Hi, the hospital group we met wants a photocatalytic air disinfection robot for its wards. It should drive itself from room to room, clean the air while patients are in bed, and go back to charge on its own. Their own technicians run the machines and the group pays for every repair. So filters must be changeable on the ward, and the battery in their workshop, without stripping the upper half. Expect 300 a year. Parts and labour should stay near €4,500 each, with tooling paid back within a year.

What they need: at least 100 m³/h of cleaned air, and UV outside the machine within the exempt group of IEC 62471. It has to pass the 600 mm gap between bed and wall and turn round there. Keep it under 1.3 m, so staff see over it, and under 60 kg, so one nurse can push it aside when it's dead. It should do 0.7 m/s in corridors, cross 8 mm door sills, and run 5.5 hours on a charge at 130 W average, on the 25.6 V system their chargers suit. People will lean on it, so it must stand a push of 15% of its weight near the top, from any direction. When it creeps past someone, a touch of under 20 N at the front must stop it. They want a portrait screen that shows an A4 page full size, on a VESA 100 mount so they can replace it, and a small touch screen for a standing nurse. It gets wiped with disinfectant daily, and somebody will spill a cup on it.

We have the usual shop: welding, turning, milling, sheet metal, tube bending, routers, thermoforming, printers and a paint line. Suppliers do castings, forgings, stampings, extrusions, plastic and rubber moulding, springs, foam and circuit boards.

---

**A round base for a 600 mm gap**

The gap and the turn on the spot ask for a round base with the driven wheels on its middle line. A 570 mm base would leave 15 mm a side, which I don't trust a self-steering robot to hold. I take 512 mm over the bumper, which leaves 44 mm a side, and keep everything else inside that circle.

The push test pulls the other way. At about 50 kg, 15% of the weight is 74 N, which I apply 1,080 mm up. The casters must swivel inside the base, so they stand only some 104 mm out sideways, and 490 N × 104 / 1,080 = 47 N would tip the robot. I therefore hang six acetal feet round the rim, 5 mm above the floor. The robot rocks 3 to 4 degrees on to them, which moves the centre of mass about 23 mm outward. Sideways that gives 490 × (196 − 23) / 1,080 = 78 N. Each foot has a 30 degree ramp that rises to 12 mm, so the foot rides up an 8 mm sill.

Heavy things go low. The 6.8 kg battery lies between the wheels; 400 mm higher it would lift the centre of mass by 54 mm. The base plate is 5 mm steel, where its weight helps.

**Driving and stopping**

Between the battery's side and a tyre's inner face there are 72 mm, too little for a geared motor of the needed torque lying across the base. I buy 6.5 inch hub motors, 24 V, rated 5 N m with a 12 N m peak. Having no gears, they also let a nurse push a dead robot. Speeding up at 0.5 m/s² takes 25 N, and rolling about 10 N, so 35 N × 0.0825 m / 2 = 1.4 N m a wheel. At 93 rpm the robot does 0.8 m/s.

With four casters and two fixed wheels, a dip in the floor would leave the tyres hanging. So each motor is clamped in a milled aluminium trailing arm that swings 10 mm up and down. The spring gives 1.6 N/mm × 33 mm × 160/100 = 84 N at the tyre, and the wheel and arm add about 30 N of their own weight. That is 115 N a tyre.

Braking at 1.8 m/s² needs 90 N and stops the robot from 0.8 m/s in 0.8² / 3.6 = 0.18 m. The arm's pivot is 30 mm above the floor and 100 mm ahead of the axle, so braking takes only 0.3 × 90 = 27 N off the tyres, and the friction needed is 90 / 203 = 0.44. With the pivot at axle height it would be 0.58. On a wet floor with a friction of 0.3 the tyres slide, and the stop takes about 0.25 m. Drop sensors look at spots well over 300 mm beyond the front casters.

Near people the robot creeps at 0.15 m/s. It then needs 2 mm to trip a switch, 3 mm for 20 ms of delay and 6.3 mm to brake, so the bumper gets 12 mm of stroke. It is a rubber half ring on a steel carrier, which slides on the front three foot hangers. Two springs of 0.77 N/mm, preloaded by 8 mm, trip it at 2 × 0.77 × 10 = 15.4 N, before friction and the switches' own force. On the wet floor braking from a creep takes about 9 mm, which makes 14 in all, so the creep speed must drop to 0.13 m/s.

**Air up the column**

The screen takes the column's front, so air enters through a door low at the back and rises through one folded aluminium duct. In order come a prefilter, a pleated fine filter, two titania-coated honeycombs each lit from below, two black baffles and the fan. At 100 m³/h the fine filter's 202 × 179 mm opening sees 0.77 m/s. The fan is a bought 175 mm backward-curved wheel of 40 W. At 2,500 rpm its 0.12 N m is 31 W.

For light I weigh 254 nm mercury tubes against 365 nm LEDs. Tubes break, and any leak burns skin and eyes, so LEDs win. The lower baffle has its windows at the back and the upper one at the front; they dim the light and do not close the path. The last barrier is the impeller's back disc, between the inlet and the outlet. A magnet on the filter door holds the UV on, so opening the door cuts it.

Filters, honeycombs and LED boards slide into grooves in two HDPE racks. The fine filter's tongues are twice as high as the prefilter's, so it can't go into the prefilter's groove. The outlet cap is closed over the air stack and its top slots lie behind it, so a spill runs down the roof and out at the rear.

**Covers that 300 a year can pay for**

There are nine large covers. Injection moulds at, say, €30,000 each would add €900 a robot in the first year, a fifth of the cost aim. Steel sheet of 1.5 mm would need no mould, but round the column alone it weighs about 11 kg against 3 kg for 3 mm ABS, all of it high up. So the covers are vacuum formed from ABS, routed and painted. Small fittings are printed. The light channels repeat and are simple enough to mould. Flat metal is laser cut and bent, with no press tools.

Formed covers scatter in size, so their mounting blocks are screwed to the frame first, and the front shells and the head are bonded to them where they stand on their seams.

A 15.6 inch panel is 194 mm wide and A4 is 210, so I take an 18.5 inch one with a 230 × 410 mm picture. It hangs by its VESA 100 holes on an aluminium cradle that straddles the front posts. The 7 inch touch screen lies in the sloped top of the head, about 1,115 mm up.

**Wiring, assembly and service**

The motor leads run in free arches from the arms to clips under the lower deck. The column's leads climb the neck through grommets, whose holes pass the plugs. The stop button tells the driver to brake and also drops the drive relay.

The chassis is built upward from the base plate. The column is built on the bench round the duct and set on four spacers. Display, front shells, head and rear shells follow. For filters, four screws free the door and the cassettes pull out by tabs. For the battery, four screws free the rear skirt and two free the tray, which slides out between the rear pillars once the leads behind it are unplugged.

**Check against the brief**

The model that follows doesn't yet have the slower creep or the changes I ask for below. Casters, nose foot, lidar, wheel driver, rear bumper, the bigger battery and the costing hold up its release.

- Gap and turn: met, 512 mm across.
- Height: met, 1,148 mm against 1,300.
- Mass: met on the estimate, about 50 kg against 60.
- Speed: met, 0.8 m/s against 0.7.
- Finding its way and its dock: to be tested. Sensors, dock receiver and contacts are drawn; the software and the dock itself have still to be worked out.
- Run time: met with a new battery, 25.6 V × 30 Ah / 130 W = 5.9 h to empty. It falls short of 5.5 h once 7% of the capacity is gone. The battery must therefore grow to 36 Ah, which lasts until 22% is gone; that adds about 1.4 kg, and its room under the lower deck has to be worked out.
- 130 W average: to be tested. Fan, UV, computers, screens, sensors and lights take about 125 W, so the robot must stand more than it drives. The voltage converters' losses come on top and can eat the last 5 W, so the fan must be slowed toward 100 m³/h and the sum redone.
- Push: missed. Sideways it holds 78 N, but toward a front caster, between two feet, I estimate 60 N against 74, and 71 N toward a rear one. The casters' sweep leaves no room for a foot there. A 570 mm base would add 490 × 29 / 1,080 = 13 N and come within about 1 N of the target, but it would leave only 15 mm a side in the gap. Instead the four casters must move inward until a foot fits outside each, and push and braking must then be worked out again and tested, the push all round. This takes room beside the swing arms and the bumper's springs, the feet will meet ramps sooner, and a hard stop may rock the robot on to its nose foot.
- Touch: to be tested. The springs alone ask 15.4 N in front, which leaves 4.6 N for friction and the two switches; a touch on a flank also swings the carrier.
- Sills: to be tested. The feet's ramps reach higher than 8 mm. From standstill the front casters ask about 1.08 × 160 N = 173 N, more than the rated 121 N and about the limit of grip, so the robot must arrive rolling.
- Airflow: to be tested; I expect about 130 m³/h.
- UV outside: to be tested.
- Screens: met, A4 fits and the mount is VESA 100. The panel is also taped to its cover glass, so a new one needs a new foam gasket, and the column's shells come off first.
- Wiping and spills: to be tested. The wheel bearings' lips are the motors' only seals, so wipe, never hose.
- Filter and battery access: met, with four screws for the filters, six screws and the strap's four nuts for the battery, and the column left standing.
- Cost: not costed, nor is the tooling's payback within a year. Parts, labour and the tools for covers, bumper and light channels must be priced before release. Formed covers, printed fittings, cut and bent sheet, and bought motors serve it. The safety-rated lidar works against it: that alone can take a third of the €4,500 or more.

Three weak spots remain. At full speed the sensors must see an obstacle before the bumper does. So the lidar and the wheel driver's braking must both be safety-rated and work without the computer's help; that costs more and may need a taller neck. There is no bumper behind, so the robot backs at 0.15 m/s on one ultrasonic sensor. It must get a switched bumper there too, and the dock's contacts must then reach past it. And the nose foot brushes the start of a 1:12 ramp: 73 mm beyond the casters the ramp has risen 6 mm, and the foot hangs at 5. It must hang higher or nearer the casters, and the new push sum must allow for that.

design.py (build123d, millimetres) builds the pieces and their assembly, and ends with product, the parts list, where each made piece names the folder of its shop programs. Its other words: bodies: what moves as one, the first standing still; joins: how the copies of a body hold; joints: a tree, each at 0 in the pose drawn; stops: copies that meet at the end of a range; followers: pushed along until they touch; rolls: how it runs on the floor; springs: their two ends; cables: drawn only; order: each copy with the way it comes from, and how far; show: about six seconds of the product at work; along: threaded on before the wire is fixed; yearly: how many are made in a year; spec: the ratings, loads, sizes and flows of such a product; drives: what moves each axis. Part 1 of 4:

FILE: design.py
"""Photocatalytic air disinfection robot: a two-wheel chassis under a closed column that holds the air unit and two screens."""
from functools import cache
from math import asin, atan2, cos, degrees, radians, sin, sqrt, tan

from build123d import *


# ---------------------------------------------------------------- outer sizes
WALL = 3                                # all formed covers
SEAM, HEAD_SEAM = 1, 2                  # gap between two covers, and under the head
FIT = 0.2                               # glue line round an inset piece
BOND = 0.1                              # the least glue line between a cover and a block that is already screwed to the frame; the adhesive fills up to 1
DRAFT = 1.5                             # the lean of formed walls
BASE_R = 240
BUMPER_R, BUMPER_Z0, BUMPER_Z1, BUMPER_WALL, BUMPER_LIP = 256, 33, 56, 6, 239      # it leads the skirt by 14, which is 2 more than its stroke
SKIRT_Z, SKIRT_R, SKIRT_KNEE, SKIRT_TOP, SKIRT_TOP_R = 57, 242, 197, 211, 226
SKIRT_SEAM_Y, SKIRT_SCREW_AT, SKIRT_SCREW_Z = 45, 104, (90, 160)    # the rear part comes off for service
LIGHT_Z, LIGHT_H, LIGHT_AT, LIGHT_L = 183, 18, 52, 284      # strips: height, azimuth of the middle, chord
SCOOP_Z0, SCOOP_Z1, SCOOP_W, SCOOP_FLARE, SCOOP_TILT = 169, 207, 96, 13, 36
EYE_D, EYE_X, EYE_Y, EYE_Z = 14, (-28, 3, 28), -228, 182
BAND_Z, BAND_TOP = 248, 287
SONAR_Z, SONAR_W, SONAR_H = 268, 48, 22
SONAR_AT = (-57, 0, 57, 180)            # the last one watches while the robot backs
DROP_AT, DROP_R, DROP_TILT, DROP_WINDOW = (20, -20, 160, -160), 215, 52, (16, 28)      # drop sensors look through the band's floor at spots 350 beyond the front casters
STEP_R, STEP_Z, STEP_BLEND = 233, 301, 5                    # the ledge from which the shoulder rises
SHOULDER = [(301, 1), (305, 0.97), (310, 0.88), (320, 0.64), (330, 0.41), (340, 0.24), (352, 0.11), (366, 0.035), (380, 0.006), (394, 0)]   # height, share of the round base
COLUMN_X, SIDE_R = 188, 600
FRONT_Y, FRONT_R, FRONT_CORNER = 172, 640, 75
REAR_Y, REAR_R, REAR_CORNER = 160, 420, 80
WAIST_Z, HEAD_Z = 776, 1047
RIDGE_Y, RIDGE_Z, RIDGE_R, FASCIA_TILT, HEAD_EDGE = 58, 1134, 20, 7, 10
BACK_CROWN = 1250                       # the roof behind the ridge is crowned across
BACK_TILT = 26                          # it falls away under the outlet cap, which so widens to the rear
FASCIA_T, FASCIA_W, FASCIA_R, FASCIA_FRONT, FASCIA_BACK = 0.5, 338, 55, 219, 19     # the last two: down the slope from the ridge
TOUCH_W, TOUCH_H, TOUCH_AT = 154, 86, 143                   # 7 inch panel
TOUCH_MODULE, FASCIA_GLASS = (165, 100, 7), 1.1
WINDOW_W, WINDOW_H, WINDOW_R, WINDOW_Z = 112, 36, 14, 1079
GRILLE_W, GRILLE_H, GRILLE_Y, GRILLE_Z = 60, 34, 24, 1078
CAP_W, CAP_D, CAP_H, CAP_AT, CAP_TILT, CAP_SLOTS = 176, 76, 16, 42, 10, 21       # outlet cap; its middle lies CAP_AT behind the ridge
VENT_X, VENT_Z, VENT_W, VENT_H, VENT_SIDE = 41, 7.5, 69, 10, 50                  # its slots in front and at the sides
REAR_SLOTS, REAR_SLOT_W, REAR_SLOT_H = 12, 10, 19
SCREEN_W, SCREEN_H = 230, 410                             # 18.5 inch panel
BEZEL_W, BEZEL_H, BEZEL_R, BEZEL_T, BEZEL_DROP, DISPLAY_GLASS = 280, 462, 30, 0.5, 2, 2
BEZEL_BACK = DISPLAY_GLASS + BEZEL_T
DISPLAY_Y, DISPLAY_Z, DISPLAY_TILT = -200, 752, 3
SURROUND_RIM, SURROUND_BACK, SURROUND_DRAFT = 4, -142, 5
GASKET_T, GASKET_SIZES = 2, ((252, 432), (SCREEN_W + 8, SCREEN_H + 8))      # foam tape on the display's rim
DOOR_W, DOOR_Z0, DOOR_Z1, DOOR_R, DOOR_KEY_R = 246, 410, 584, 14, 30
TRIM_W, TRIM_T, TRIM_WEB, TRIM_IN = 10, 1.2, 0.6, 0.5       # T-section behind the column's seams: flange, web, and how far that stays under the skin

LIDAR_W, LIDAR_D, LIDAR_Y = 66, 60, -166
DEPTH_CAMERA_W, DEPTH_CAMERA_H, DEPTH_CAMERA_D = 76, 18, 18
DIFFUSER_R, GRILLE_BACK = 233.5, 181    # the backs of these fittings, from the axis
DIFFUSER_T = 5
LED_R, LED_ARC, CHANNEL_ARC, CHANNEL_WALL = 222.5, 70, 74, 1.5              # the light strips lie 9 behind their diffusers

# ---------------------------------------------------------------- chassis
PLATE_Z, PLATE_T, PLATE_R = 69, 5, 232
PLATE_TOP = PLATE_Z + PLATE_T
WHEEL_R, WHEEL_W, WHEEL_X = 82.5, 45, 185                   # 6.5 inch hub motor
AXLE_D, AXLE_FLAT, AXLE_END = 17, 6.5, 62
ARM_X, ARM_W, ARM_EYE, ARM_BELLY, ARM_REACH, ARM_TAIL = 140, 24.4, 12, 16, 100, 160      # the last two: from the pivot to the axle, and to the spring
PIVOT_Y, PIVOT_Z, PIVOT_D, BUSH_D, SWING = -ARM_REACH, 30, 10, 12, 5.75  # the arms trail from low pivots: braking takes only 0.3 of its force off the tyres' load
CLAMP_Y, CLAMP_T, CLAMP_W, CLAMP_L = 15, 8, 24, 44
TAIL_TILT, TAIL_T, TAIL_HOLE = 22, 10, 15                   # the tail points away from the pivot, so that it moves along its spring
TAIL_HOLE_AT = ARM_TAIL + 0.5                               # the hole draws in toward the pivot as the arm swings
GUIDE_D, GUIDE_STEM, BUFFER_T, TAIL_TRAVEL = 18, 10, 4, 17
TONGUE_W, WELL_X, WELL_Y = 38, 159, 92                      # each guide stands on a tongue that is bent down from the base plate, beside the wheel's well
SPRING_OD, SPRING_WIRE, SPRING_L, SPRING_FREE, SPRING_COILS = 24, 2.2, 70, 103, 14
FORK_T, FORK_GAP, FORK_L, FORK_HOLES, FORK_DOWELS = 6.5, 27, 60, (-22, 22), (-11, 11)
FORK_ROOT, FORK_DROP = 11, PLATE_Z - PIVOT_Z
PIN_D, FORK_PIN_L, POST_PIN_L = 3.5, 8, 18                  # spring pins, ISO 8752
FRONT_CASTER, REAR_CASTER = (86, -171), (122, 148)          # as far out as bumper and feet let them swivel
CASTER_R, CASTER_TRAIL, CASTER_HOLES, CASTER_T, CASTER_SWEEP = 25, 20, 45, 2.5, 70     # the last: the circle that one sweeps at the bumper carrier's height
BATTERY_W, BATTERY_D, BATTERY_H, PAD_T = 180, 176, 122, 3
SHEET, STRAP_W, STRAP_FOOT = 1.5, 70, 108
BATTERY_Z, TRAY_REAR = PLATE_TOP + SHEET, 224               # the battery slides out to the rear on its tray
CATCH_D, CATCH_L = 7, 2                                     # shoulder of the two screws that the tray's nose slides under, DIN 923
PILLAR_D, PILLAR_THREAD = 16, 15
DECK_Z, DECK_T, DECK_R = 205, 3, 192
UPPER_Z = BAND_Z + WALL
UPPER_TOP = UPPER_Z + DECK_T
NECK_W, NECK_D, NECK_R, NECK_Y = 276, 262, 50, 3
CARRIER_Z, CARRIER_T, CARRIER_R, CARRIER_TAB, CARRIER_TAB_W = 48, 3, 231, -189, 84
CARRIER_RELIEF, CARRIER_HOLE = (219, -95), 6.2              # the corner of the room that it leaves to a tyre; the holes for the guide pins
BUMP, BUMP_SWING, BUMP_PLAY = 12, 1.9, ((0.6, 0), (8, 0.4), (8, 0.4))      # stroke, swing at half stroke, and the play across and along of the nose slot and the side windows
HANGER_D, HANGER_NECK, HANGER_SPIGOT, HANGER_BORE, HANGER_WASHER = 26, 16, 12, 6.4, (18, 6.4, 1.6)
NOSE_FOOT, SIDE_FOOT = 212, (184, 111)                      # six anti-tip feet on hangers; the front three hangers carry the bumper too
FOOT_Z, FOOT_SOLE, FOOT_D, FOOT_RAMP, FOOT_STEM, FOOT_POCKET = 5, 24, 48, 30, 30, (19, 10)        # the ramp rises to 12 above the floor, and so rides over a 10 mm sill
BLOCK_Y, BLOCK_D, BLOCK_H, BLOCK_W, PLUNGER_Z = -175, 36, 21, 100, 60
BUMP_SPRING_X, BUMP_SWITCH_X, SWITCH_TRAVEL, SWITCH_L = 32, 12, 14, 28
BUMP_OD, BUMP_WIRE, BUMP_FREE, BUMP_COILS = 8, 0.8, 37, 14
DRIVER_Y, DRIVER_H = -157, 32
PANEL_Z, PANEL_W, PANEL_H, PANEL_Y = 140, 130, 56, 240
CONTACT_X, CONTACT_Z, CONTACT_T, CONTACT_PITCH, SLEEVE_D = 30, 125, 3, 24, 5
SWITCH_X, JACK_X, PANEL_ROW, SWITCH_Y, RECEIVER_D = 34, -34, 151, PANEL_Y - 7, 12      # the rocker lies in a pocket, 3.5 behind the contacts
BOARD_T, POWER_W, POWER_D, POWER_Y = 1.6, 170, 96, 160
POWER_PLUGS = {"battery": (72, 6), "switch": (SWITCH_X, 17), "driver": (-72, 6), "jack": (-62, 38), "contacts": (44, 39), "stop": (4, -13), "trunk": (18, -13),
               "computer": (-58, -43), "logic": (40, -43), "right light": (64, -43), "left light": (54, -43)}
FUSE_AT = (58, 20)
NAV_Y, NAV_H = 3, 45
GROMMET_HOLE, PLATE_GROMMET_HOLE, DUCT_GROMMET_HOLE, DUCT_LEAD, CLIP_H = 22, 18, 20, 5, 37      # each hole passes the plugs of its leads
CLINCH = {3: (4.2, 6.3, 1.5), 4: (5.4, 7.9, 2)}             # self-clinching nuts: hole, body across and high
M3_CLINCH, M4_CLINCH = CLINCH[3][0], CLINCH[4][0]
PITCH = {3: 0.5, 4: 0.7, 5: 0.8, 6: 1, 8: 1.25}


def pairs(*points):
    """Each point and its mirror image across the robot's middle."""
    return [(side * x, *rest) for x, *rest in points for side in (1, -1)]


CASTERS = pairs(FRONT_CASTER, REAR_CASTER)
CASTER_SCREWS = [(x + i * CASTER_HOLES / 2, y + k * CASTER_HOLES / 2) for x, y in CASTERS for i in (-1, 1) for k in (-1, 1)]
FORK_SCREWS, FORK_PINS = (pairs(*((ARM_X, PIVOT_Y + y) for y in row)) for row in (FORK_HOLES, FORK_DOWELS))
STRAP_STUDS = pairs((22, -100), (22, 100))
TRAY_CATCHES, TRAY_SCREWS = pairs((52, -101)), pairs((20, 216))
PILLARS = pairs((76, -108), (104, 96))
SPACERS = pairs((104, -72), (104, 76))
HANGERS = [(x, way * y) for way in (-1, 1) for x, y in ((0, NOSE_FOOT), *pairs(SIDE_FOOT))]
BLOCK_SCREWS = pairs((43, -160))
DRIVER_SCREWS = pairs((52, DRIVER_Y - 28), (52, DRIVER_Y + 28))
DROP_PITCH = 30
POWER_SCREWS = [(x, POWER_Y + y) for y in (-42, 42) for x in (-79, 0, 79)]
CONTACT_SCREWS = pairs((CONTACT_X - CONTACT_PITCH / 2, CONTACT_Z), (CONTACT_X + CONTACT_PITCH / 2, CONTACT_Z))
PLATE_GROMMET = (-100, -108)
NECK_GROMMETS = pairs((30, -105), (112, 40))                # ahead of the battery and beside it, clear of its way out
NECK_SCREWS = pairs((147, NECK_Y - 32), (147, NECK_Y + 32))
BAND_SCREWS = pairs((152, -64), (152, 64))
LIDAR_SCREWS = pairs((27, LIDAR_Y - 24), (27, LIDAR_Y + 24))
NAV_SCREWS = pairs((82, NAV_Y - 40), (82, NAV_Y + 40))
MOTOR_LEAD_X, SUPPLY_X = 103, -118
DECK_CLIPS = [*pairs((MOTOR_LEAD_X, -50)), (SUPPLY_X, -90), (SUPPLY_X, 12)]

# ---------------------------------------------------------------- column
POST, POST_SLOT, POST_CORE = 20, 6.2, 4.2                   # 20 x 20 profile, slot 6
FRONT_POST_X, FRONT_POST_Y, REAR_POST_X, REAR_POST_Y = 100, -105, 136, 95
POSTS = pairs((FRONT_POST_X, FRONT_POST_Y), (REAR_POST_X, REAR_POST_Y))
TOP_Z, TOP_T = 1036, 2
DUCT_PIN_Z, CRADLE_PIN_Z = 450, 625                         # pins in the posts set the heights of duct and display
DUCT_X, DUCT_Z = 124, 396                                   # inside half width, lower edge
DUCT_FRONT, DUCT_REAR = FRONT_POST_Y + POST / 2 + SHEET, REAR_POST_Y + POST / 2 + SHEET
DUCT_Y = (DUCT_FRONT + DUCT_REAR) / 2
DUCT_SCREWS, FLOOR_SCREWS = pairs((FRONT_POST_X, 690), (FRONT_POST_X, 980)), pairs((FRONT_POST_X, 422))
FLANGE_SCREWS = pairs((REAR_POST_X, 470))
COVER_Z, COVER_SCREWS = 558.5, pairs((REAR_POST_X, 600), (REAR_POST_X, 840), (REAR_POST_X, 1016))
RACK_T, RACK_GROOVE, RACK_D, RACK_H, SLOT_H = 12, 4, 199.5, 620, 2
RACK_BEVEL, RACK_MOUTH, RACK_POCKET, GROOVE_PLAY = 1.2, 6, (14, 6), 0.5
CARD_W, CARD_D = 231, 199                                   # all that slides into the racks
FLOOR_Z, PREFILTER_Z, PREFILTER_H, FILTER_H = 404, 503, 12, 40
FILTER_W, FILTER_RIM, PREFILTER_TONGUE, FILTER_TONGUE = 222, 10, 5, 10     # each filter runs on tongues of its own height, so that it goes in one way only
FILTER_Z = PREFILTER_Z + PREFILTER_H + GROOVE_PLAY
FILTER_TOP = FILTER_Z + FILTER_H
UV_Z, CATALYST_Z, CATALYST_H, BAFFLE_Z, FAN_DECK_Z = (606, 712), (650, 756), 12, (832, 876), 926
FAN_D, FAN_INLET, FAN_PCD, RING_PCD, BOBBIN_H = 175, 126, 58, 158, 15
FAN_TOP = TOP_Z - BOBBIN_H
RIB_Z, RIB_T, RIB_DROP, RIB_Y = (440, 738, 806, 990), 2, 13, (DUCT_Y - 47.5, DUCT_Y + 47.5)
RIB_FRONT, RIB_BLOCK_X, RIB_REAR_AT, RIB_REAR_W = -62, 157, 25, 14
CRADLE_Z, CRADLE_T, LCD_BACK, VESA = (640, 870), 2.5, 20, 100
STACK_W, STACK_D, STACK_R, STACK_WALL, STACK_Y, STACK_FOOT, STACK_LIP = 160, 40, 4, 2, 86, 5, 3
STACK_SCREWS = pairs((STACK_W / 2 + 8, STACK_Y))
BLOCK_T, LUG_T = 12, 10                                     # ABS plate for the glued blocks
HEAD_BLOCK_AT, HEAD_BLOCK_IN = (8, 14), 15                  # angles on the front and rear crowns; screw inside the skin
HEAD_GAP, HEAD_LEDGE = 1.5, 1.5                             # the glue gap, which takes up the forming's scatter; how far the ledge reaches down into the head's seam
HEAD_GROMMETS = pairs((58, -128))
CAMERA_BACK, CAMERA_Z, CAMERA_TILT, CAMERA_HOLES, BRACKET_SCREWS = -137, 1089, 25, 45, pairs((20, -114))     # it looks down, to find feet and other low things
LUG_AT, LUG_IN = 12, 9                                      # door screws: angle on the rear crown, distance from the edge
STOP_Z, STOP_D = 940, 22                                    # 22 mm stop button
AIR_W, AIR_H, AIR_Z, COMPUTER_Z, STANDOFF_L, STANDOFF_D = 100, 70, 672, 860, 8, 4.2
AIR_SCREWS = pairs((44, AIR_Z - 29), (44, AIR_Z + 29))
AIR_PLUGS = {"trunk": (-10, -28), "door": (-30, -29), "fan": (-28, 29), "computer": (0, 29), "lower array": (43, -12), "upper array": (43, 12)}
COMPUTER_SCREWS = pairs((68, COMPUTER_Z - 46), (68, COMPUTER_Z + 46))
SEAL_T, SEAT_Z, SEAT_FLANGE = 10, FILTER_TOP + 7, 15        # 10 mm foam, squeezed to 7
SEAL_SIZES = (FILTER_W + 5, CARD_D + 3), (FILTER_W - 2 * FILTER_RIM, CARD_D - 2 * FILTER_RIM)
TOP_SEAL_T, DUCT_TOP = 3, TOP_Z - 2                         # 3 mm foam, squeezed to 2
TOP_SEAL_SIZES = (261, 213), (239, 195)
UV_PLUG_X, UV_PLUG_Y, UV_PITCH, UV_WINDOW = 72, 72, 48, (196, 34)       # the socket lies at the duct's open back
DUCT_GROMMETS = [(UV_PLUG_X, UV_Z[0] + 26), (UV_PLUG_X, UV_Z[1] + 26), (0, FAN_TOP - 8)]

MID = (Align.CENTER, Align.CENTER, Align.MIN)
TOP = (Align.CENTER, Align.CENTER, Align.MAX)
FASCIA_PLANE = Plane(Pos(0, RIDGE_Y, RIDGE_Z) * Rot(FASCIA_TILT, 0, 0))
ROOF_PLANE = Plane(Pos(0, RIDGE_Y, RIDGE_Z) * Rot(-BACK_TILT, 0, 0))
CAP_PLANE = Plane(Pos(0, RIDGE_Y, RIDGE_Z) * Rot(-CAP_TILT, 0, 0) * Pos(0, CAP_AT, 0))
DISPLAY_PLANE = Plane(Pos(0, DISPLAY_Y, DISPLAY_Z) * Rot(90 - DISPLAY_TILT, 0, 0))     # the face of the bezel


# ---------------------------------------------------------------- the skin
def lean(height, draft=DRAFT):
    """How far a formed wall draws in over a height."""
    return height * tan(radians(draft))


def facing(azimuth, r=0, z=0):
    """An upright plane that looks outward at an azimuth (0 is ahead, 90 is +x), r from the axis."""
    return Plane(Rot(0, 0, azimuth) * Pos(0, -r, z) * Rot(90, 0, 0))


def corner_centre(depth, crown, corner):
    """The middle of the corner arc that joins the crown and the side of the column."""
    a, b = Vector(0, depth - crown), Vector(COLUMN_X - SIDE_R, 0)
    ra, rb, gap = crown - corner, SIDE_R - corner, (b - a).length
    along, way = (ra ** 2 - rb ** 2 + gap ** 2) / (2 * gap), (b - a).normalized()
    return a + way * along + Vector(way.Y, -way.X) * sqrt(ra ** 2 - along ** 2)


def plan(z, inset=0.0, share=0.0):
    """The column's outline, eight tangent arcs; share blends it into the circle of the base."""
    front, rear = corner_centre(FRONT_Y, FRONT_R, FRONT_CORNER), corner_centre(REAR_Y, REAR_R, REAR_CORNER)
    arcs = [(Vector(COLUMN_X - SIDE_R, 0), SIDE_R), (rear, REAR_CORNER), (Vector(0, REAR_Y - REAR_R), REAR_R), (Vector(-rear.X, rear.Y), REAR_CORNER),
            (Vector(SIDE_R - COLUMN_X, 0), SIDE_R), (-front, FRONT_CORNER), (Vector(0, FRONT_R - FRONT_Y), FRONT_R), (Vector(front.X, -front.Y), FRONT_CORNER)]
    joints = [((b - a) * (ra - rb)).normalized() for (a, ra), (b, rb) in zip(arcs, arcs[1:] + arcs[:1])]
    edges = []
    for (centre, r), start, end in zip(arcs, joints[-1:] + joints[:-1], joints):
        centre, r = centre * (1 - share) + Vector(0, 0, z), r * (1 - share) + STEP_R * share - inset
        edges.append(Edge.make_three_point_arc(*(centre + way * r for way in (start, (start + end).normalized(), end))))
    return Wire(edges)


@cache
def column_body(inset, z0, z1):
    """The column with its shoulder between two heights, inset from the outer skin."""
    with BuildPart() as body:
        low = max(z0, SHOULDER[-1][0])
        extrude(Face(plan(low, inset)), z1 - low, dir=(0, 0, 1))
        if z0 < low:
            reach, sections = STEP_R - COLUMN_X, []
            for k, (z, share) in enumerate(SHOULDER):
                before, after = SHOULDER[max(k - 1, 0)], SHOULDER[min(k + 1, len(SHOULDER) - 1)]
                slope = atan2((before[1] - after[1]) * reach, after[0] - before[0]) if 0 < k < len(SHOULDER) - 1 else 0
                sections.append(plan(z - inset * sin(slope), inset * cos(slope), share))
            add(Solid.make_loft(sections))
            with BuildSketch(Plane.XZ) as foot:
                rim, ledge = BASE_R - inset, STEP_R - inset
                Polygon((0, z0), (rim, z0), (rim, BAND_TOP + 4 - 0.46 * inset), (ledge, STEP_Z - 4 - 0.46 * inset), (ledge, STEP_Z), (0, STEP_Z), align=None)
                fillet(foot.vertices().group_by(Axis.Y)[-2], STEP_BLEND + inset)
            revolve(axis=Axis.Z)
    return body.part


def half_shell(side, z0, z1):   # the upright seam at the sides
    """The front (-1) or rear (1) half of the column's wall."""
    with BuildPart() as shell:
        add(column_body(0, z0, z1))
        add(column_body(WALL, z0 - 1, z1 + 1), mode=Mode.SUBTRACT)
        split(bisect_by=Plane((0, side * SEAM / 2, 0), z_dir=(0, side, 0)))
    return shell.part


@cache
def skirt_body(inset, z0):
    with BuildPart() as body:
        with BuildSketch(Plane.XZ) as side:
            knee = SKIRT_R - lean(SKIRT_KNEE - SKIRT_Z)
            Polygon((0, z0), (SKIRT_R + lean(SKIRT_Z - z0) - inset, z0), (knee - inset, SKIRT_KNEE - inset / 3), (SKIRT_TOP_R - inset / 2, SKIRT_TOP - inset), (0, SKIRT_TOP - inset), align=None)
            fillet(side.vertices().filter_by(lambda v: v.X > 1 and v.Y > z0 + 1), 8 - inset)
        revolve(axis=Axis.Z)
    return body.part


@cache
def band_body(inset, z1):
    with BuildPart() as body:
        with BuildSketch(Plane.XZ) as side:
            Polygon((0, BAND_Z + inset), (BASE_R - lean(BAND_TOP - BAND_Z - inset) - inset, BAND_Z + inset), (BASE_R + lean(z1 - BAND_TOP) - inset, z1), (0, z1), align=None)
            fillet(side.vertices().filter_by(lambda v: v.X > 1 and v.Y < z1 - 1), 7 - inset)
        revolve(axis=Axis.Z)
    return body.part


@cache
def head_wall(inset, z0=HEAD_Z):
    """The drafted wall of the head, solid, before the roof is cut."""
    with BuildPart() as body:
        extrude(Face(plan(z0, inset + lean(z0 - HEAD_Z))), RIDGE_Z + 10 - z0, dir=(0, 0, 1), taper=DRAFT)
    return body.part


@cache
def head_body(inset, z0):
    with BuildPart() as body:
        with BuildSketch(Plane(ROOF_PLANE.location * Rot(90, 0, 0))):
            with Locations((0, -BACK_CROWN)):
                Circle(BACK_CROWN - inset)
        extrude(amount=2 * BASE_R, both=True)
        add(head_wall(inset, z0), mode=Mode.INTERSECT)
        split(bisect_by=FASCIA_PLANE.offset(-inset), keep=Keep.BOTTOM)
        slope, back = body.faces().sort_by(SortBy.AREA)[-3:].sort_by(Axis.Z)[1:].sort_by(Axis.Y)
        fillet([e for e in slope.edges() if e in back.edges()], RIDGE_R - inset)
        walls = [e for f in body.faces() if abs(f.normal_at().Z) < 0.1 for e in f.edges()]
        fillet([e for e in walls if e.bounding_box().min.Z > HEAD_Z + 20], HEAD_EDGE - inset)
    return body.part


@cache
def surround_body(inset, back):
    """The raised surround of the display: its face leans back, its walls are drafted along y."""
    with BuildPart() as body:
        grow = SURROUND_RIM - inset + lean(back - DISPLAY_Y, SURROUND_DRAFT)
        with BuildSketch(Plane.XZ.offset(-back)):
            with Locations((0, DISPLAY_Z - BEZEL_DROP)):
                RectangleRounded(BEZEL_W + 2 * grow, BEZEL_H + 2 * grow, BEZEL_R + grow)
        extrude(amount=back - DISPLAY_Y + 30, taper=SURROUND_DRAFT)
        split(bisect_by=DISPLAY_PLANE.offset(-BEZEL_BACK - inset), keep=Keep.BOTTOM)
        fillet(body.faces().filter_by(GeomType.PLANE).sort_by(Axis.Y)[0].edges(), 5 - inset / 2)
    return body.part


# ---------------------------------------------------------------- openings in the covers, each a sketch on the plane that it is cut from
def display_opening():
    """It follows the surround's drafted walls across the crown of the column, so its ends are slightly hollow."""
    corner, crown = (SURROUND_RIM + 0.6 + lean(y + WALL - DISPLAY_Y, SURROUND_DRAFT) for y in (-152, -FRONT_Y))
    x, z = BEZEL_W / 2 + corner, BEZEL_H / 2
    with BuildSketch(facing(0, 120, DISPLAY_Z - BEZEL_DROP)) as opening:
        with BuildLine():
            for side in (1, -1):
                ThreePointArc((side * x, side * (z + corner)), (0, side * (z + crown)), (-side * x, side * (z + corner)))
                Line((-side * x, side * (z + corner)), (-side * x, -side * (z + corner)))
        make_face()
        fillet(opening.vertices(), BEZEL_R + corner - 1)
    return opening.sketch


def door_shape(less=0.0):
    """Its lower corners are rounder, so that the door goes in one way up only."""
    with BuildSketch() as shape:
        Rectangle(DOOR_W - 2 * less, DOOR_Z1 - DOOR_Z0 - 2 * less)
        fillet(shape.vertices().group_by(Axis.Y)[0], DOOR_KEY_R - less)
        fillet(shape.vertices().group_by(Axis.Y)[-1], DOOR_R - less)
    return shape.sketch


def door_opening():
    return facing(180, 120, (DOOR_Z0 + DOOR_Z1) / 2) * door_shape()


def light_outline(less=0.0):
    with BuildSketch() as outline:
        Trapezoid(LIGHT_L - 2.4 * less, LIGHT_H - 2 * less, 72)
        fillet(outline.vertices(), 4.5 - less)
    return outline.sketch


def light_opening(azimuth):
    return facing(azimuth, 170, LIGHT_Z) * light_outline()


def scoop_opening(less=0.0):
    with BuildSketch(facing(0, 205)) as opening:
        low, high, half = SCOOP_Z0 + less, SCOOP_Z1 - less, SCOOP_W / 2 - less
        Polygon((-half, low), (half, low), (half + SCOOP_FLARE, high), (-half - SCOOP_FLARE, high), align=None)
        fillet(opening.vertices(), 7 - less)
    return opening.sketch


def panel_opening(less=0.0):
    with BuildSketch(facing(180, 215, PANEL_Z)) as opening:
        RectangleRounded(PANEL_W - 2 * less, PANEL_H - 2 * less, 10 - less)
    return opening.sketch


def sonar_opening(azimuth):
    with BuildSketch(facing(azimuth, 225, SONAR_Z)) as opening:
        SlotOverall(SONAR_W, SONAR_H)
    return opening.sketch


def window_opening():
    with BuildSketch(facing(0, 155, WINDOW_Z)) as opening:
        RectangleRounded(WINDOW_W, WINDOW_H, WINDOW_R)
    return opening.sketch


GRILLE_TURN = degrees(asin(GRILLE_Y / SIDE_R))


def on_side(side):
    """From the middle of the right side of the column to where a loudspeaker sits, on the right (1) or the left (-1)."""
    return Rot(0, 0, 90 - 90 * side) * Pos(COLUMN_X - SIDE_R, 0, 0) * Rot(0, 0, side * GRILLE_TURN) * Pos(SIDE_R - COLUMN_X, 0, 0)


def grille_opening(side, y=0.0, less=0.0):
    with BuildSketch(facing(side * 90, 175, GRILLE_Z)) as opening:
        with Locations((side * y, 0)):
            SlotOverall(GRILLE_W - 2 * less, GRILLE_H - 2 * less)
    return opening.sketch


def touch_opening():
    with BuildSketch(Plane.XY.offset(RIDGE_Z - 35)) as opening:
        with Locations((0, FASCIA_PLANE.from_local_coords((0, -TOUCH_AT, -WALL / 2)).Y)):
            RectangleRounded(TOUCH_MODULE[0] + 6, TOUCH_MODULE[1] + 6, 4.5)
    return opening.sketch


def outlet_opening():
    with BuildSketch(Plane.XY.offset(RIDGE_Z - 36)) as opening:
        with Locations((0, STACK_Y)):
            RectangleRounded(STACK_W + 2, STACK_D + 2, STACK_R + 1)
    return opening.sketch


def screen_opening():
    with BuildSketch(facing(0, 170, DISPLAY_Z)) as opening:
        RectangleRounded(GASKET_SIZES[0][0] + 6, GASKET_SIZES[0][1] + 6, 5)
    return opening.sketch


def neck_opening():
    with BuildSketch(Plane.XY.offset(SKIRT_TOP - WALL - 1)) as opening:
        with Locations((0, NECK_Y)):
            RectangleRounded(NECK_W - 16, NECK_D - 16, NECK_R - 8)
    return opening.sketch


def lidar_opening():
    """It runs into the neck's opening, so that the front skirt slides off past the lidar."""
    with BuildSketch(Plane.XY.offset(SKIRT_TOP - WALL - 1)) as opening:
        with Locations((0, LIDAR_Y - LIDAR_D / 2 - 1)):
            RectangleRounded(LIDAR_W + 2, LIDAR_D + 28, 5, align=(Align.CENTER, Align.MIN))
    return opening.sketch


def band_floor_openings():
    with BuildSketch(Plane.XY.offset(BAND_Z - 1)) as opening:
        with Locations((0, NECK_Y)):
            RectangleRounded(174, NECK_D - 8, 24)
        with Locations(*SPACERS):
            Circle(PILLAR_D / 2 + 1)
        with Locations(*POSTS):
            Circle(6)
        with Locations(*NECK_GROMMETS[2:]):
            Circle(GROMMET_HOLE / 2 + 4)
        with Locations(*(Rot(0, 0, azimuth) * Pos(0, -DROP_R) for azimuth in DROP_AT)):
            RectangleRounded(*DROP_WINDOW, 5)
    return opening.sketch


def on_crown(angle, z, front=False):
    """A frame on the skin of the rear or front crown: z points out, y up."""
    centre, r = (FRONT_R - FRONT_Y, FRONT_R) if front else (REAR_Y - REAR_R, REAR_R)
    return Pos(0, centre, 0) * facing(angle if front else 180 + angle, r, z).location


def rear_screw_places(levels):
    """Frames on the rear corners where a shell is screwed to the ribs: z points out."""
    centre = corner_centre(REAR_Y, REAR_R, REAR_CORNER)
    return [Pos(side * centre.X, centre.Y, 0) * facing(side * (90 + RIB_REAR_AT), REAR_CORNER, z).location for z in levels for side in (1, -1)]


# ---------------------------------------------------------------- formed covers
SKIRT_SCREWS = [facing(side * SKIRT_SCREW_AT, SKIRT_R - lean(z - SKIRT_Z), z).location * Rot(-DRAFT, 0, 0) for z in SKIRT_SCREW_Z for side in (1, -1)]


def skirt_part(side, *openings):
    """The front (-1) or rear (1) part of the skirt. The rear one slides out from under the neck's foot once the four screws at the seam are out."""
    with BuildPart() as skirt:
        add(skirt_body(0, SKIRT_Z))
        add(skirt_body(WALL, SKIRT_Z - 1), mode=Mode.SUBTRACT)
        for opening in (neck_opening(), *openings):
            extrude(opening, 80, mode=Mode.SUBTRACT)
        with Locations(*((x, y, SKIRT_TOP) for x, y in NECK_SCREWS), *SKIRT_SCREWS):
            Hole(4.5 / 2, 2 * WALL)
        split(bisect_by=Plane((0, SKIRT_SEAM_Y + side * SEAM / 2, 0), z_dir=(0, side, 0)))
    return skirt.part


def make_front_skirt():
    return skirt_part(-1, light_opening(LIGHT_AT), light_opening(-LIGHT_AT), scoop_opening(), lidar_opening())


def make_rear_skirt():
    return skirt_part(1, panel_opening())


def make_sensor_band():
    with BuildPart() as band:
        add(band_body(0, BAND_TOP))
        add(band_body(WALL, BAND_TOP + 1), mode=Mode.SUBTRACT)
        for opening in (*map(sonar_opening, SONAR_AT), band_floor_openings()):
            extrude(opening, 25, mode=Mode.SUBTRACT)
        with Locations(*((x, y, UPPER_Z) for x, y in BAND_SCREWS)):
            Hole(4.5 / 2, 2 * WALL)
    return band.part


LOWER_SHELL, UPPER_SHELL = (BAND_TOP + SEAM, WAIST_Z - SEAM / 2), (WAIST_Z + SEAM / 2, HEAD_Z - HEAD_SEAM)


def make_lower_front_shell():
    with BuildPart() as shell:
        add(half_shell(-1, *LOWER_SHELL))
        extrude(display_opening(), 80, mode=Mode.SUBTRACT)
    return shell.part


def make_upper_front_shell():
    with BuildPart() as shell:
        add(half_shell(-1, *UPPER_SHELL))
        extrude(display_opening(), 80, mode=Mode.SUBTRACT)
    return shell.part


def make_lower_rear_shell():
    with BuildPart() as shell:
        add(half_shell(1, *LOWER_SHELL))
        extrude(door_opening(), 80, mode=Mode.SUBTRACT)
        with Locations(*rear_screw_places(RIB_Z[:2])):
            Hole(4.5 / 2, 2 * WALL)
    return shell.part


def make_upper_rear_shell():
    with BuildPart() as shell:
        add(half_shell(1, *UPPER_SHELL))
        with Locations(on_crown(0, STOP_Z)):
            Hole(STOP_D / 2 + 0.25, 2 * WALL)
        with Locations(*rear_screw_places(RIB_Z[2:])):
            Hole(4.5 / 2, 2 * WALL)
    return shell.part


def make_head():
    with BuildPart() as head:
        add(head_body(0, HEAD_Z))
        add(head_body(WALL, HEAD_Z - 1), mode=Mode.SUBTRACT)
        for opening in (window_opening(), *(grille_opening(side, GRILLE_Y - 0.1) for side in (1, -1)), touch_opening(), outlet_opening()):
            extrude(opening, 40, mode=Mode.SUBTRACT)
    return head.part


def make_display_surround():    # a piece of its own, set into the front shells
    with BuildPart() as surround:
        add(surround_body(0, SURROUND_BACK))
        add(surround_body(WALL, SURROUND_BACK + 1), mode=Mode.SUBTRACT)
        extrude(screen_opening(), 50, mode=Mode.SUBTRACT)
    return surround.part


# ---------------------------------------------------------------- seam trim, bought: its web fills a seam, its flange laps both covers from inside
def level_trim(z):
    with BuildPart() as trim:
        for inset, high in ((TRIM_IN, TRIM_WEB), (WALL + FIT, TRIM_W)):
            extrude(Face(plan(z - high / 2, inset), [plan(z - high / 2, WALL + FIT + TRIM_T)]), high, dir=(0, 0, 1))
    return trim.part


def head_trim(way):
    """Of the four lengths between the head's blocks, the one that lies that way."""
    with BuildPart() as trim:
        add(level_trim(0))
        with Locations(*(Pos(0, 0, -HEAD_Z) * place for place in HEAD_BLOCK_PLACES)):
            Box(BLOCK_T + 4, 2 * TRIM_W, 2 * TRIM_W, mode=Mode.SUBTRACT)
    return trim.solids().sort_by(Axis((0, 0, 0), way))[-1]


def make_front_head_trim():
    return head_trim(FRONT)


def make_rear_head_trim():
    return head_trim(REAR)


def make_side_head_trim():
    return head_trim(RIGHT)


def make_rear_waist_trim():
    with BuildPart() as trim:
        add(level_trim(0))
        split(bisect_by=Plane((0, TRIM_W / 2 + 0.5, 0), z_dir=(0, 1, 0)))
    return trim.part


def make_front_waist_trim():
    """From the right side's seam to the display."""
    with BuildPart() as trim:
        add(level_trim(0))
        split(bisect_by=Plane((0, -TRIM_W / 2 - 0.5, 0), z_dir=(0, -1, 0)))
        split(bisect_by=Plane.YZ.offset(BEZEL_W / 2 + 12))
    return trim.part


def side_trim(seam, z0, z1):
    """Up the right side's seam from z0 to z1; seam gives the ends of the shells."""
    low, high, strips = seam[0] - 1, seam[1] + 1, []
    for inset, wide in ((TRIM_IN, TRIM_WEB), (WALL + FIT / 2, TRIM_W)):
        with BuildPart() as strip:
            with Locations((BASE_R / 2, 0, z0)):
                Box(BASE_R, wide, z1 - z0, align=MID)
            add(column_body(inset, low, high), mode=Mode.INTERSECT)
        strips.append(strip.part)
    with BuildPart() as trim:
        add(strips)
        add(column_body(WALL + FIT / 2 + TRIM_T, low, high), mode=Mode.SUBTRACT)
    return trim.part


def make_lower_side_trim():
    return side_trim(LOWER_SHELL, BAND_TOP + 7, WAIST_Z)


def make_upper_side_trim():
    return side_trim(UPPER_SHELL, WAIST_Z + 0.2, HEAD_Z - SEAM - TRIM_W / 2)


def make_band_trim():
    """It centres the lower shells' rim on the sensor band; its upper lip leans in under the shoulder."""
    web, flange, top = BASE_R - TRIM_IN, BASE_R - WALL - FIT, BAND_TOP + SEAM
    low, high = (BAND_TOP + (SEAM + side * TRIM_WEB) / 2 for side in (-1, 1))
    with BuildPart() as trim:
        with BuildSketch(Plane.XZ):
            Polygon((flange - TRIM_T, BAND_TOP - 5), (flange, BAND_TOP - 5), (flange, low), (web, low), (web, high), (flange, high), (flange, top + 1),
                    (flange - 3.5, top + 4), (flange - 4.3, top + 3.1), (flange - TRIM_T, top + 0.5), align=None)
        revolve(axis=Axis.Z)
    return trim.part


# ---------------------------------------------------------------- panes and the door
def bezel_outline():
    with BuildSketch() as outline:
        with Locations((0, -BEZEL_DROP)):
            RectangleRounded(BEZEL_W, BEZEL_H, BEZEL_R)
    return outline.sketch


def make_bezel():
    """A black film, laminated on the cover glass, that hides the display's rim and the bonding tape."""
    with BuildPart() as bezel:
        with BuildSketch():
            add(bezel_outline())
            Rectangle(SCREEN_W + 2 * FIT, SCREEN_H + 2 * FIT, mode=Mode.SUBTRACT)
        extrude(amount=BEZEL_T)
    return bezel.part


def make_display_glass():
    with BuildPart() as glass:
        extrude(bezel_outline(), DISPLAY_GLASS)
    return glass.part


def make_display_gasket():
    with BuildPart() as gasket:
        with BuildSketch():
            RectangleRounded(*GASKET_SIZES[0], 3)
            RectangleRounded(*GASKET_SIZES[1], 6, mode=Mode.SUBTRACT)
        extrude(amount=GASKET_T)
    return gasket.part


def fascia_outline():
    side, front, back = FASCIA_W / 2, -FASCIA_FRONT, -FASCIA_BACK
    corners = [(-side + 6, front + 20), (side - 6, front + 20), (side - 5, back - 38), (-side + 5, back - 38)]
    crowns = [(0, front), (side, (front + back) / 2), (0, back), (-side, (front + back) / 2)]
    with BuildSketch() as outline:
        with BuildLine():
            for start, crown, end in zip(corners, crowns, corners[1:] + corners[:1]):
                ThreePointArc(start, crown, end)
        make_face()
        fillet(outline.vertices(), FASCIA_R)
    return outline.sketch


def make_fascia():
    """A black film on the head's cover glass; the touch screen is optically bonded under that glass."""
    with BuildPart() as fascia:
        with BuildSketch():
            add(fascia_outline())
            with Locations((0, -TOUCH_AT)):
                Rectangle(TOUCH_W + 2 * FIT, TOUCH_H + 2 * FIT, mode=Mode.SUBTRACT)
        extrude(amount=FASCIA_T)
    return fascia.part


def make_fascia_glass():
    with BuildPart() as glass:
        extrude(fascia_outline(), FASCIA_GLASS)
    return glass.part


def curved_pane(outline, r, t):
    """A pane that is cut flat and bent about y to the outer radius r; its crown lies at z = 0."""
    with BuildPart() as blank:
        extrude(outline, -r / 2)
        with Locations((0, 0, -r)):
            Cylinder(r, r, rotation=(90, 0, 0), mode=Mode.INTERSECT)
    with BuildPart() as pane:
        thicken(blank.faces().sort_by(Axis.Z).filter_by(lambda f: f.normal_at().Z > 0.5)[-1], -t)
    return pane.part


def window_outline():
    with BuildSketch() as outline:
        RectangleRounded(WINDOW_W - FIT, WINDOW_H - FIT, WINDOW_R - FIT / 2)
    return outline.sketch


def make_head_window():         # smoked acrylic: the head camera sees through it
    with BuildPart() as window:
        add(curved_pane(window_outline(), FRONT_R, WALL))
    return window.part


def make_light_diffuser():      # opal acrylic
    with BuildPart() as diffuser:
        add(curved_pane(light_outline(FIT / 2), DIFFUSER_R + DIFFUSER_T, DIFFUSER_T))
    return diffuser.part


DOOR_Z = (DOOR_Z0 + DOOR_Z1) / 2
DOOR_SCREWS = [on_crown(angle, z) for z in (DOOR_Z0 + LUG_IN, DOOR_Z1 - LUG_IN) for angle in (-LUG_AT, LUG_AT)]
DOOR_PLACE = on_crown(0, DOOR_Z)


def door_outline():
    with BuildSketch() as outline:
        add(door_shape(SEAM))
        with GridLocations(114, 0, 2, 1):
            with GridLocations(52, 10, 2, 13):      # the intake
                SlotOverall(46, 6, mode=Mode.SUBTRACT)
    return outline.sketch


def make_filter_door():
    with BuildPart() as door:
        add(curved_pane(door_outline(), REAR_R, WALL))
        with Locations(*(DOOR_PLACE.inverse() * place for place in DOOR_SCREWS)):
            Hole(4.5 / 2, 2 * WALL)
    return door.part


# ---------------------------------------------------------------- fittings of the skin
EYE_PLACE = Pos(0, EYE_Y, EYE_Z) * Rot(90 - SCOOP_TILT, 0, 0)
FITTING_WALL = 2.5


def plug(opening, inside, outside):
    """What fills an opening of a cover, from inside up to the outer skin."""
    with BuildPart() as body:
        extrude(opening, 80)
        add(outside, mode=Mode.INTERSECT)
        add(inside, mode=Mode.SUBTRACT)
    return body.part


def scoop_side(depth, foot):
    """The scoop seen from the side, depth behind its face: a slope that carries the lenses, from foot up to an upright wall."""
    (_, y0, z0), (_, y1, z1) = ((EYE_PLACE * Pos(0, along, -depth)).position for along in (foot, 13 + depth / 3))
    with BuildSketch(Plane.YZ) as side:
        Polygon((-BUMPER_R, z0), (y0, z0), (y1, z1), (y1, SKIRT_TOP), (-BUMPER_R, SKIRT_TOP), align=None)
    return side.sketch


def make_camera_scoop():        # a piece of its own, set into the skirt
    with BuildPart() as hollow:
        extrude(scoop_side(0, -12), SCOOP_W, both=True)
        extrude(scoop_opening(FITTING_WALL), 80, mode=Mode.INTERSECT)
    with BuildPart() as scoop:
        with BuildSketch(facing(0, 205, SCOOP_Z0 - 5)):
            Rectangle(SCOOP_W + SCOOP_FLARE, SCOOP_Z1 - SCOOP_Z0 + 5.5, align=(Align.CENTER, Align.MIN))
        extrude(amount=80)
        add(skirt_body(WALL, SKIRT_Z - 1), mode=Mode.INTERSECT)
        add(plug(scoop_opening(FIT), skirt_body(WALL + 1, SKIRT_Z - 1), skirt_body(0, SKIRT_Z)))
        extrude(scoop_side(FITTING_WALL + 4.5, -13), SCOOP_W, both=True, mode=Mode.INTERSECT)
        add(hollow.part, mode=Mode.SUBTRACT)
        with BuildSketch(Plane(EYE_PLACE).offset(-FITTING_WALL)):       # the camera's seat
            SlotOverall(DEPTH_CAMERA_W + 2 * FIT, DEPTH_CAMERA_H + 2 * FIT)
        extrude(amount=-20, mode=Mode.SUBTRACT)
        with Locations(*(EYE_PLACE * Pos(x, 0, 0) for x in EYE_X)):
            Cylinder(EYE_D / 2, 4 * FITTING_WALL, mode=Mode.SUBTRACT)
    return scoop.part


def make_service_panel():       # charging contacts, jack, dock receiver and main switch
    with BuildPart() as panel:
        with BuildSketch(facing(180, 215, PANEL_Z)):
            RectangleRounded(PANEL_W + 10, PANEL_H + 10, 15)
        extrude(amount=40)
        add(skirt_body(WALL, SKIRT_Z - 1), mode=Mode.INTERSECT)
        extrude(panel_opening(FIT), PANEL_Y - 215)
        Cylinder(SKIRT_R - 9, SKIRT_TOP, align=MID, mode=Mode.SUBTRACT)
        extrude(panel_opening(FITTING_WALL), PANEL_Y - 215 - FITTING_WALL, mode=Mode.SUBTRACT)
        for wall, mode in ((FITTING_WALL, Mode.ADD), (0, Mode.SUBTRACT)):       # the rocker's pocket
            with BuildSketch(Plane.XZ.offset(-PANEL_Y)):
                with Locations((SWITCH_X, PANEL_ROW)):
                    RectangleRounded(35 + 2 * wall, 20 + 2 * wall, 2 + wall)
            extrude(amount=PANEL_Y - SWITCH_Y + wall, mode=mode)
        with BuildSketch(Plane.XZ.offset(-PANEL_Y)):
            with Locations((SWITCH_X, PANEL_ROW)):
                Rectangle(28.4, 14.4)
            for d, points in ((8, [(JACK_X, PANEL_ROW)]), (RECEIVER_D, [(0, PANEL_ROW)]), (SLEEVE_D, CONTACT_SCREWS)):
                add(holes(d + FIT, points))
        extrude(amount=PANEL_Y - SWITCH_Y + FITTING_WALL, mode=Mode.SUBTRACT)
    return panel.part


def channel_rim(z):
    return SKIRT_R - lean(z - SKIRT_Z) - WALL - FIT / 2


def make_light_channel():
    """Carries a strip that shines outward, and throws its light on the diffuser. Built about the front of the skirt."""
    low, high, back = LIGHT_Z - LIGHT_H / 2 - 0.5, LIGHT_Z + LIGHT_H / 2 + 0.5, LED_R - CHANNEL_WALL
    foot, top, draft = low - CHANNEL_WALL, high + CHANNEL_WALL, lean(channel_rim(LIGHT_Z) - back)
    rim = [(channel_rim(z), z) for z in (foot, low, high, top)]
    with BuildPart() as channel:
        with BuildSketch(facing(-CHANNEL_ARC / 2 - 90)) as section:
            Polygon((back, foot + draft), *rim[:2], (LED_R, low + draft), (LED_R, high - draft), *rim[2:], (back, top - draft), align=None)
            fillet(section.vertices().group_by(Axis.X)[1], CHANNEL_WALL / 2)
            fillet(section.vertices().group_by(Axis.X)[0], CHANNEL_WALL)
        revolve(axis=Axis.Z, revolution_arc=CHANNEL_ARC)
    return channel.part


DROP_SEAT = Rot(-DROP_TILT, 0, 0) * Pos(0, 0, 18)


def make_drop_mount():
    """A wedge whose spigot fills a window in the band's floor. -y points outward; the sensor looks down its bore."""
    inner, outer = ((DROP_SEAT * Pos(0, along, 0)).position for along in (8, -8))
    toe = -DROP_WINDOW[1] / 2 - 2
    with BuildPart() as mount:
        with BuildSketch(Plane.YZ):
            Polygon((toe, 0), (inner.Y, 0), (inner.Y, inner.Z), (outer.Y, outer.Z), (toe + 5, 2), (toe, 2), align=None)
        extrude(amount=DROP_PITCH / 2 + 5, both=True)
        with BuildSketch():
            RectangleRounded(DROP_WINDOW[0] - 2 * FIT, DROP_WINDOW[1] - 2 * FIT, 5 - FIT)
        extrude(amount=-WALL)
        extrude(DROP_SEAT * holes(10.5, [(0, 0)]), -40, mode=Mode.SUBTRACT)
        extrude(DROP_SEAT * holes(2.2, pairs((DROP_PITCH / 2, 0))), -10, mode=Mode.SUBTRACT)
    return mount.part


def make_speaker_grille():
    """Built on the middle of the head's right side."""
    with BuildPart() as grille:
        with BuildSketch(facing(90, GRILLE_BACK, GRILLE_Z)):
            SlotOverall(GRILLE_W + 8, GRILLE_H + 8)
        extrude(amount=12)
        add(head_wall(WALL + FIT), mode=Mode.INTERSECT)
        add(plug(grille_opening(1, less=FIT), head_wall(WALL + 1), head_wall(-0.8)))
        with BuildSketch(facing(90, GRILLE_BACK, GRILLE_Z)):
            with GridLocations(5, 5, 7, 4):
                Circle(1.25)
        extrude(amount=12, mode=Mode.SUBTRACT)
    return grille.part

def make_outlet_cap():
    """It is shut over the stack, and a spill runs out down the roof behind it. Past the stack's lip the air has 6300 mm2, more than the stack's bore."""
    deep = 30
    with BuildPart() as cap:
        with BuildSketch(Plane.XY.offset(-deep)):
            RectangleRounded(CAP_W, CAP_D, 8)
        extrude(amount=CAP_H + deep)
        fillet(cap.faces().sort_by(Axis.Z)[-1].edges(), 3)
        with BuildSketch(Plane.XY.offset(-deep)):
            RectangleRounded(CAP_W - 2 * WALL, CAP_D - 2 * WALL, 5)
        extrude(amount=CAP_H + deep - FITTING_WALL, mode=Mode.SUBTRACT)
        with BuildSketch(Plane.XZ):
            with Locations(*pairs((VENT_X, VENT_Z))):
                RectangleRounded(VENT_W, VENT_H, 2)
        extrude(amount=CAP_D, mode=Mode.SUBTRACT)
        with BuildSketch(Plane.YZ):
            with Locations((0, VENT_Z)):
                RectangleRounded(VENT_SIDE, VENT_H, 2)
        extrude(amount=CAP_W, both=True, mode=Mode.SUBTRACT)
        with BuildSketch(Plane.XZ):                     # the rear grille, and under it two drains where the roof is lowest
            with Locations((0, VENT_Z - VENT_H / 2)):
                with GridLocations(REAR_SLOT_W + WALL, 0, REAR_SLOTS, 1):
                    RectangleRounded(REAR_SLOT_W, REAR_SLOT_H, 3, align=(Align.CENTER, Align.MAX))
            with Locations(*pairs((CAP_W / 2 - 13, -deep))):
                RectangleRounded(10, 16, 3)
        extrude(amount=-CAP_D, mode=Mode.SUBTRACT)
        with BuildSketch(Plane.XY.offset(CAP_H)):
            with Locations((0, CAP_SLOTS)):
                with GridLocations(2 * VENT_X, 8.5, 2, 3):
                    SlotOverall(VENT_W, 6)
        extrude(amount=-WALL, mode=Mode.SUBTRACT)
        with Locations(CAP_PLANE.location.inverse() * ROOF_PLANE.offset(-BACK_CROWN).location):
            Cylinder(BACK_CROWN, 3 * CAP_D, rotation=(90, 0, 0), mode=Mode.SUBTRACT)
    return cap.part


def make_bumper():
    """A rubber half ring: a round nose, and a lip that lies on the carrier."""
    inner, lip = BUMPER_R - BUMPER_WALL, CARRIER_Z + CARRIER_T
    with BuildPart() as bumper:
        with BuildSketch(Plane.XZ):
            with BuildLine():
                Polyline((inner, BUMPER_Z1), (BUMPER_LIP, BUMPER_Z1), (BUMPER_LIP, lip), (inner - 1, lip), (inner - 1, BUMPER_Z0), (inner, BUMPER_Z0))
                RadiusArc((inner, BUMPER_Z0), (BUMPER_R, BUMPER_Z0 + BUMPER_WALL), -BUMPER_WALL)
                Line((BUMPER_R, BUMPER_Z0 + BUMPER_WALL), (BUMPER_R, BUMPER_Z1 - BUMPER_WALL))
                RadiusArc((BUMPER_R, BUMPER_Z1 - BUMPER_WALL), (inner, BUMPER_Z1), -BUMPER_WALL)
            make_face()
        revolve(axis=-Axis.Z, revolution_arc=180)
    return bumper.part


# ---------------------------------------------------------------- chassis; in sheet, a hole at a thread's nominal size is tapped
def folded(plane, points, t):
    """The section of a sheet of thickness t along a middle line, bent to an inner radius of t."""
    points, sides = [Vector(p) for p in points], []
    ways = [(b - a).normalized() for a, b in zip(points, points[1:])]
    for off in (t / 2, -t / 2):
        left = [Vector(-way.Y, way.X) * off for way in ways]
        at, edges = points[0] + left[0], []
        for corner, a, b, la, lb in zip(points[1:], ways, ways[1:], left, left[1:]):
            half, turn = radians(a.get_angle(b)) / 2, 1 if a.cross(b).Z > 0 else -1
            start, end = corner - a * 1.5 * t * tan(half) + la, corner + b * 1.5 * t * tan(half) + lb
            inward = (b - a).normalized()
            edges += [Edge.make_line(at, start), Edge.make_three_point_arc(start, corner + inward * (1.5 * t / cos(half) - 1.5 * t + turn * off), end)]
            at = end
        sides.append((points[0] + left[0], edges + [Edge.make_line(at, points[-1] + left[-1])], points[-1] + left[-1]))
    (a0, a, a1), (b0, b, b1) = sides
    return plane * Face(Wire([*a, Edge.make_line(a1, b1), *b, Edge.make_line(b0, a0)]))


def tab(start, end, height, t):
    """A flange bent up from the edge start to end of a flat on z = 0; the flat lies to the left of that edge."""
    start, end = Vector(start), Vector(end)
    way = (end - start).normalized()
    section = folded(Plane(start, x_dir=(way.Y, -way.X, 0), z_dir=-way), [(-t, t / 2), (1.5 * t, t / 2), (1.5 * t, height)], t)
    return Solid.extrude(section, end - start)


def holes(d, points):
    """A sketch of round holes."""
    return Sketch([Face(Wire.make_circle(d / 2, Plane((x, y, 0)))) for x, y in points])


def on_tail(along, up, x=0):
    """A frame on the line from the pivots through the arms' tails: y runs along it, z along the springs."""
    return Pos(x, PIVOT_Y, PIVOT_Z) * Rot(TAIL_TILT, 0, 0) * Pos(0, along, up)


GUIDE_FOOT = TAIL_T / 2 + TAIL_TRAVEL + BUFFER_T            # under the tail's middle
GUIDES = [on_tail(ARM_TAIL, -GUIDE_FOOT, side * ARM_X) for side in (1, -1)]


def make_base_plate():
    t, lowered, relief = PLATE_T, Pos(0, 0, -PLATE_Z), WELL_X - TONGUE_W - 7
    tip = (lowered * GUIDES[0] * Pos(0, -12, -t / 2)).position
    bend = tip.Y + (t / 2 - tip.Z) / tan(radians(TAIL_TILT))
    with BuildPart() as plate:
        with BuildSketch() as outline:
            Circle(PLATE_R)
            for side in (1, -1):                    # room for a wheel and its swing arm, round the tongue's root
                notch = [(relief, -60), (WELL_X, -60), (WELL_X, -WELL_Y), (BASE_R, -WELL_Y), (BASE_R, WELL_Y), (WELL_X, WELL_Y),
                         (WELL_X, bend + t), (WELL_X - TONGUE_W, bend + t), (WELL_X - TONGUE_W, bend + 2 * t), (relief, bend + 2 * t)]
                Polygon(*[(side * x, y) for x, y in notch][::side], align=None, mode=Mode.SUBTRACT)
            fillet(outline.vertices().filter_by(lambda v: abs(v.Y) > 1 and abs(v.Y - bend - t) > 1), 3)
            for d, points in ((6, HANGERS), (5, CASTER_SCREWS + TRAY_CATCHES + TRAY_SCREWS), (4, DRIVER_SCREWS + BLOCK_SCREWS), (PIN_D, FORK_PINS),
                              (5.5, FORK_SCREWS), (6.6, PILLARS), (PLATE_GROMMET_HOLE, [PLATE_GROMMET])):
                add(holes(d, points), mode=Mode.SUBTRACT)
        extrude(amount=t)
        for guide in GUIDES:
            extrude(folded(Plane.YZ.offset(guide.position.X), [(bend + t, t / 2), (bend, t / 2), (tip.Y, tip.Z)], t), TONGUE_W / 2, both=True)
            with Locations(lowered * guide):
                Hole(6.6 / 2, t)
    return plate.part


def make_lower_deck():
    with BuildPart() as deck:
        with BuildSketch():
            Circle(DECK_R)
            with Locations((0, LIDAR_Y)):
                RectangleRounded(LIDAR_W + 8, LIDAR_D + 4, 5)
            for d, points in ((6.6, PILLARS + SPACERS), (M4_CLINCH, NECK_SCREWS), (3, LIDAR_SCREWS), (GROMMET_HOLE, NECK_GROMMETS)):
                add(holes(d, points), mode=Mode.SUBTRACT)
            RectangleRounded(170, 130, 20, mode=Mode.SUBTRACT)
        extrude(amount=DECK_T)
    return deck.part


def make_upper_deck():
    with BuildPart() as deck:
        with BuildSketch():
            RectangleRounded(330, 270, 50)
            for d, points in ((6.6, SPACERS), (5.5, POSTS), (M4_CLINCH, BAND_SCREWS + NAV_SCREWS), (GROMMET_HOLE, NECK_GROMMETS)):
                add(holes(d, points), mode=Mode.SUBTRACT)
        extrude(amount=DECK_T)
    return deck.part


LINER_LIFT = 2 * SHEET


def make_slot_liner():
    """Half of the black neck behind the lidar; its foot is screwed down with the front skirt, and laps the rear one."""
    t, half, straight = SHEET, NECK_W / 2, NECK_D / 2 - NECK_R - 10
    with BuildPart() as liner:
        with BuildSketch(Plane.XY.offset(LINER_LIFT)):
            RectangleRounded(NECK_W, NECK_D, NECK_R)
            RectangleRounded(NECK_W - 2 * t, NECK_D - 2 * t, NECK_R - t, mode=Mode.SUBTRACT)
        extrude(amount=BAND_Z - SKIRT_TOP - LINER_LIFT - 0.5)
        split(bisect_by=Plane.YZ.offset(0.25))
        Box(14, 2 * NECK_D, 11, align=MID, mode=Mode.SUBTRACT)      # the lidar's lead
        extrude(folded(Plane.XZ, [(half - t / 2, LINER_LIFT + t), (half - t / 2, t / 2), (half + 16, t / 2)], t), straight, both=True)
        extrude(holes(4.5, [(x, y - NECK_Y) for x, y in NECK_SCREWS]), t, mode=Mode.SUBTRACT)
    return liner.part


def fork_side():
    """The pivot fork seen from the side, from its seat."""
    with BuildSketch() as side:
        flank = [(FORK_L / 2, 0), (FORK_L / 2, FORK_ROOT), (ARM_EYE, FORK_DROP + ARM_EYE)]
        Polygon(*flank, *((-y, z) for y, z in flank[::-1]), align=None)
        fillet(side.vertices().group_by(Axis.Y)[-1], ARM_EYE)
    return side.sketch


def make_pivot_fork():
    """Hangs under the base plate and carries a swing arm's pivot: the screw's shoulder runs through both ears, which are reamed in line. Two pins set its toe."""
    with BuildPart() as fork:
        extrude(Plane.YZ * fork_side(), FORK_GAP / 2 + FORK_T, both=True)
        with Locations((0, 0, FORK_ROOT)):
            Box(FORK_GAP, FORK_L, FORK_DROP + ARM_EYE, align=MID, mode=Mode.SUBTRACT)
        extrude(holes(5, [(0, y) for y in FORK_HOLES]), FORK_ROOT, mode=Mode.SUBTRACT)
        extrude(holes(PIN_D, [(0, y) for y in FORK_DOWELS]), FORK_ROOT, mode=Mode.SUBTRACT)
        extrude(Plane.YZ * holes(PIVOT_D, [(0, FORK_DROP)]), FORK_GAP, both=True, mode=Mode.SUBTRACT)
    return fork.part


ARM_PLACE = Pos(0, 0, WHEEL_R) * Rot(0, 0, 180)
TAIL_EYE = ARM_PLACE.inverse() * on_tail(TAIL_HOLE_AT, TAIL_T / 2)
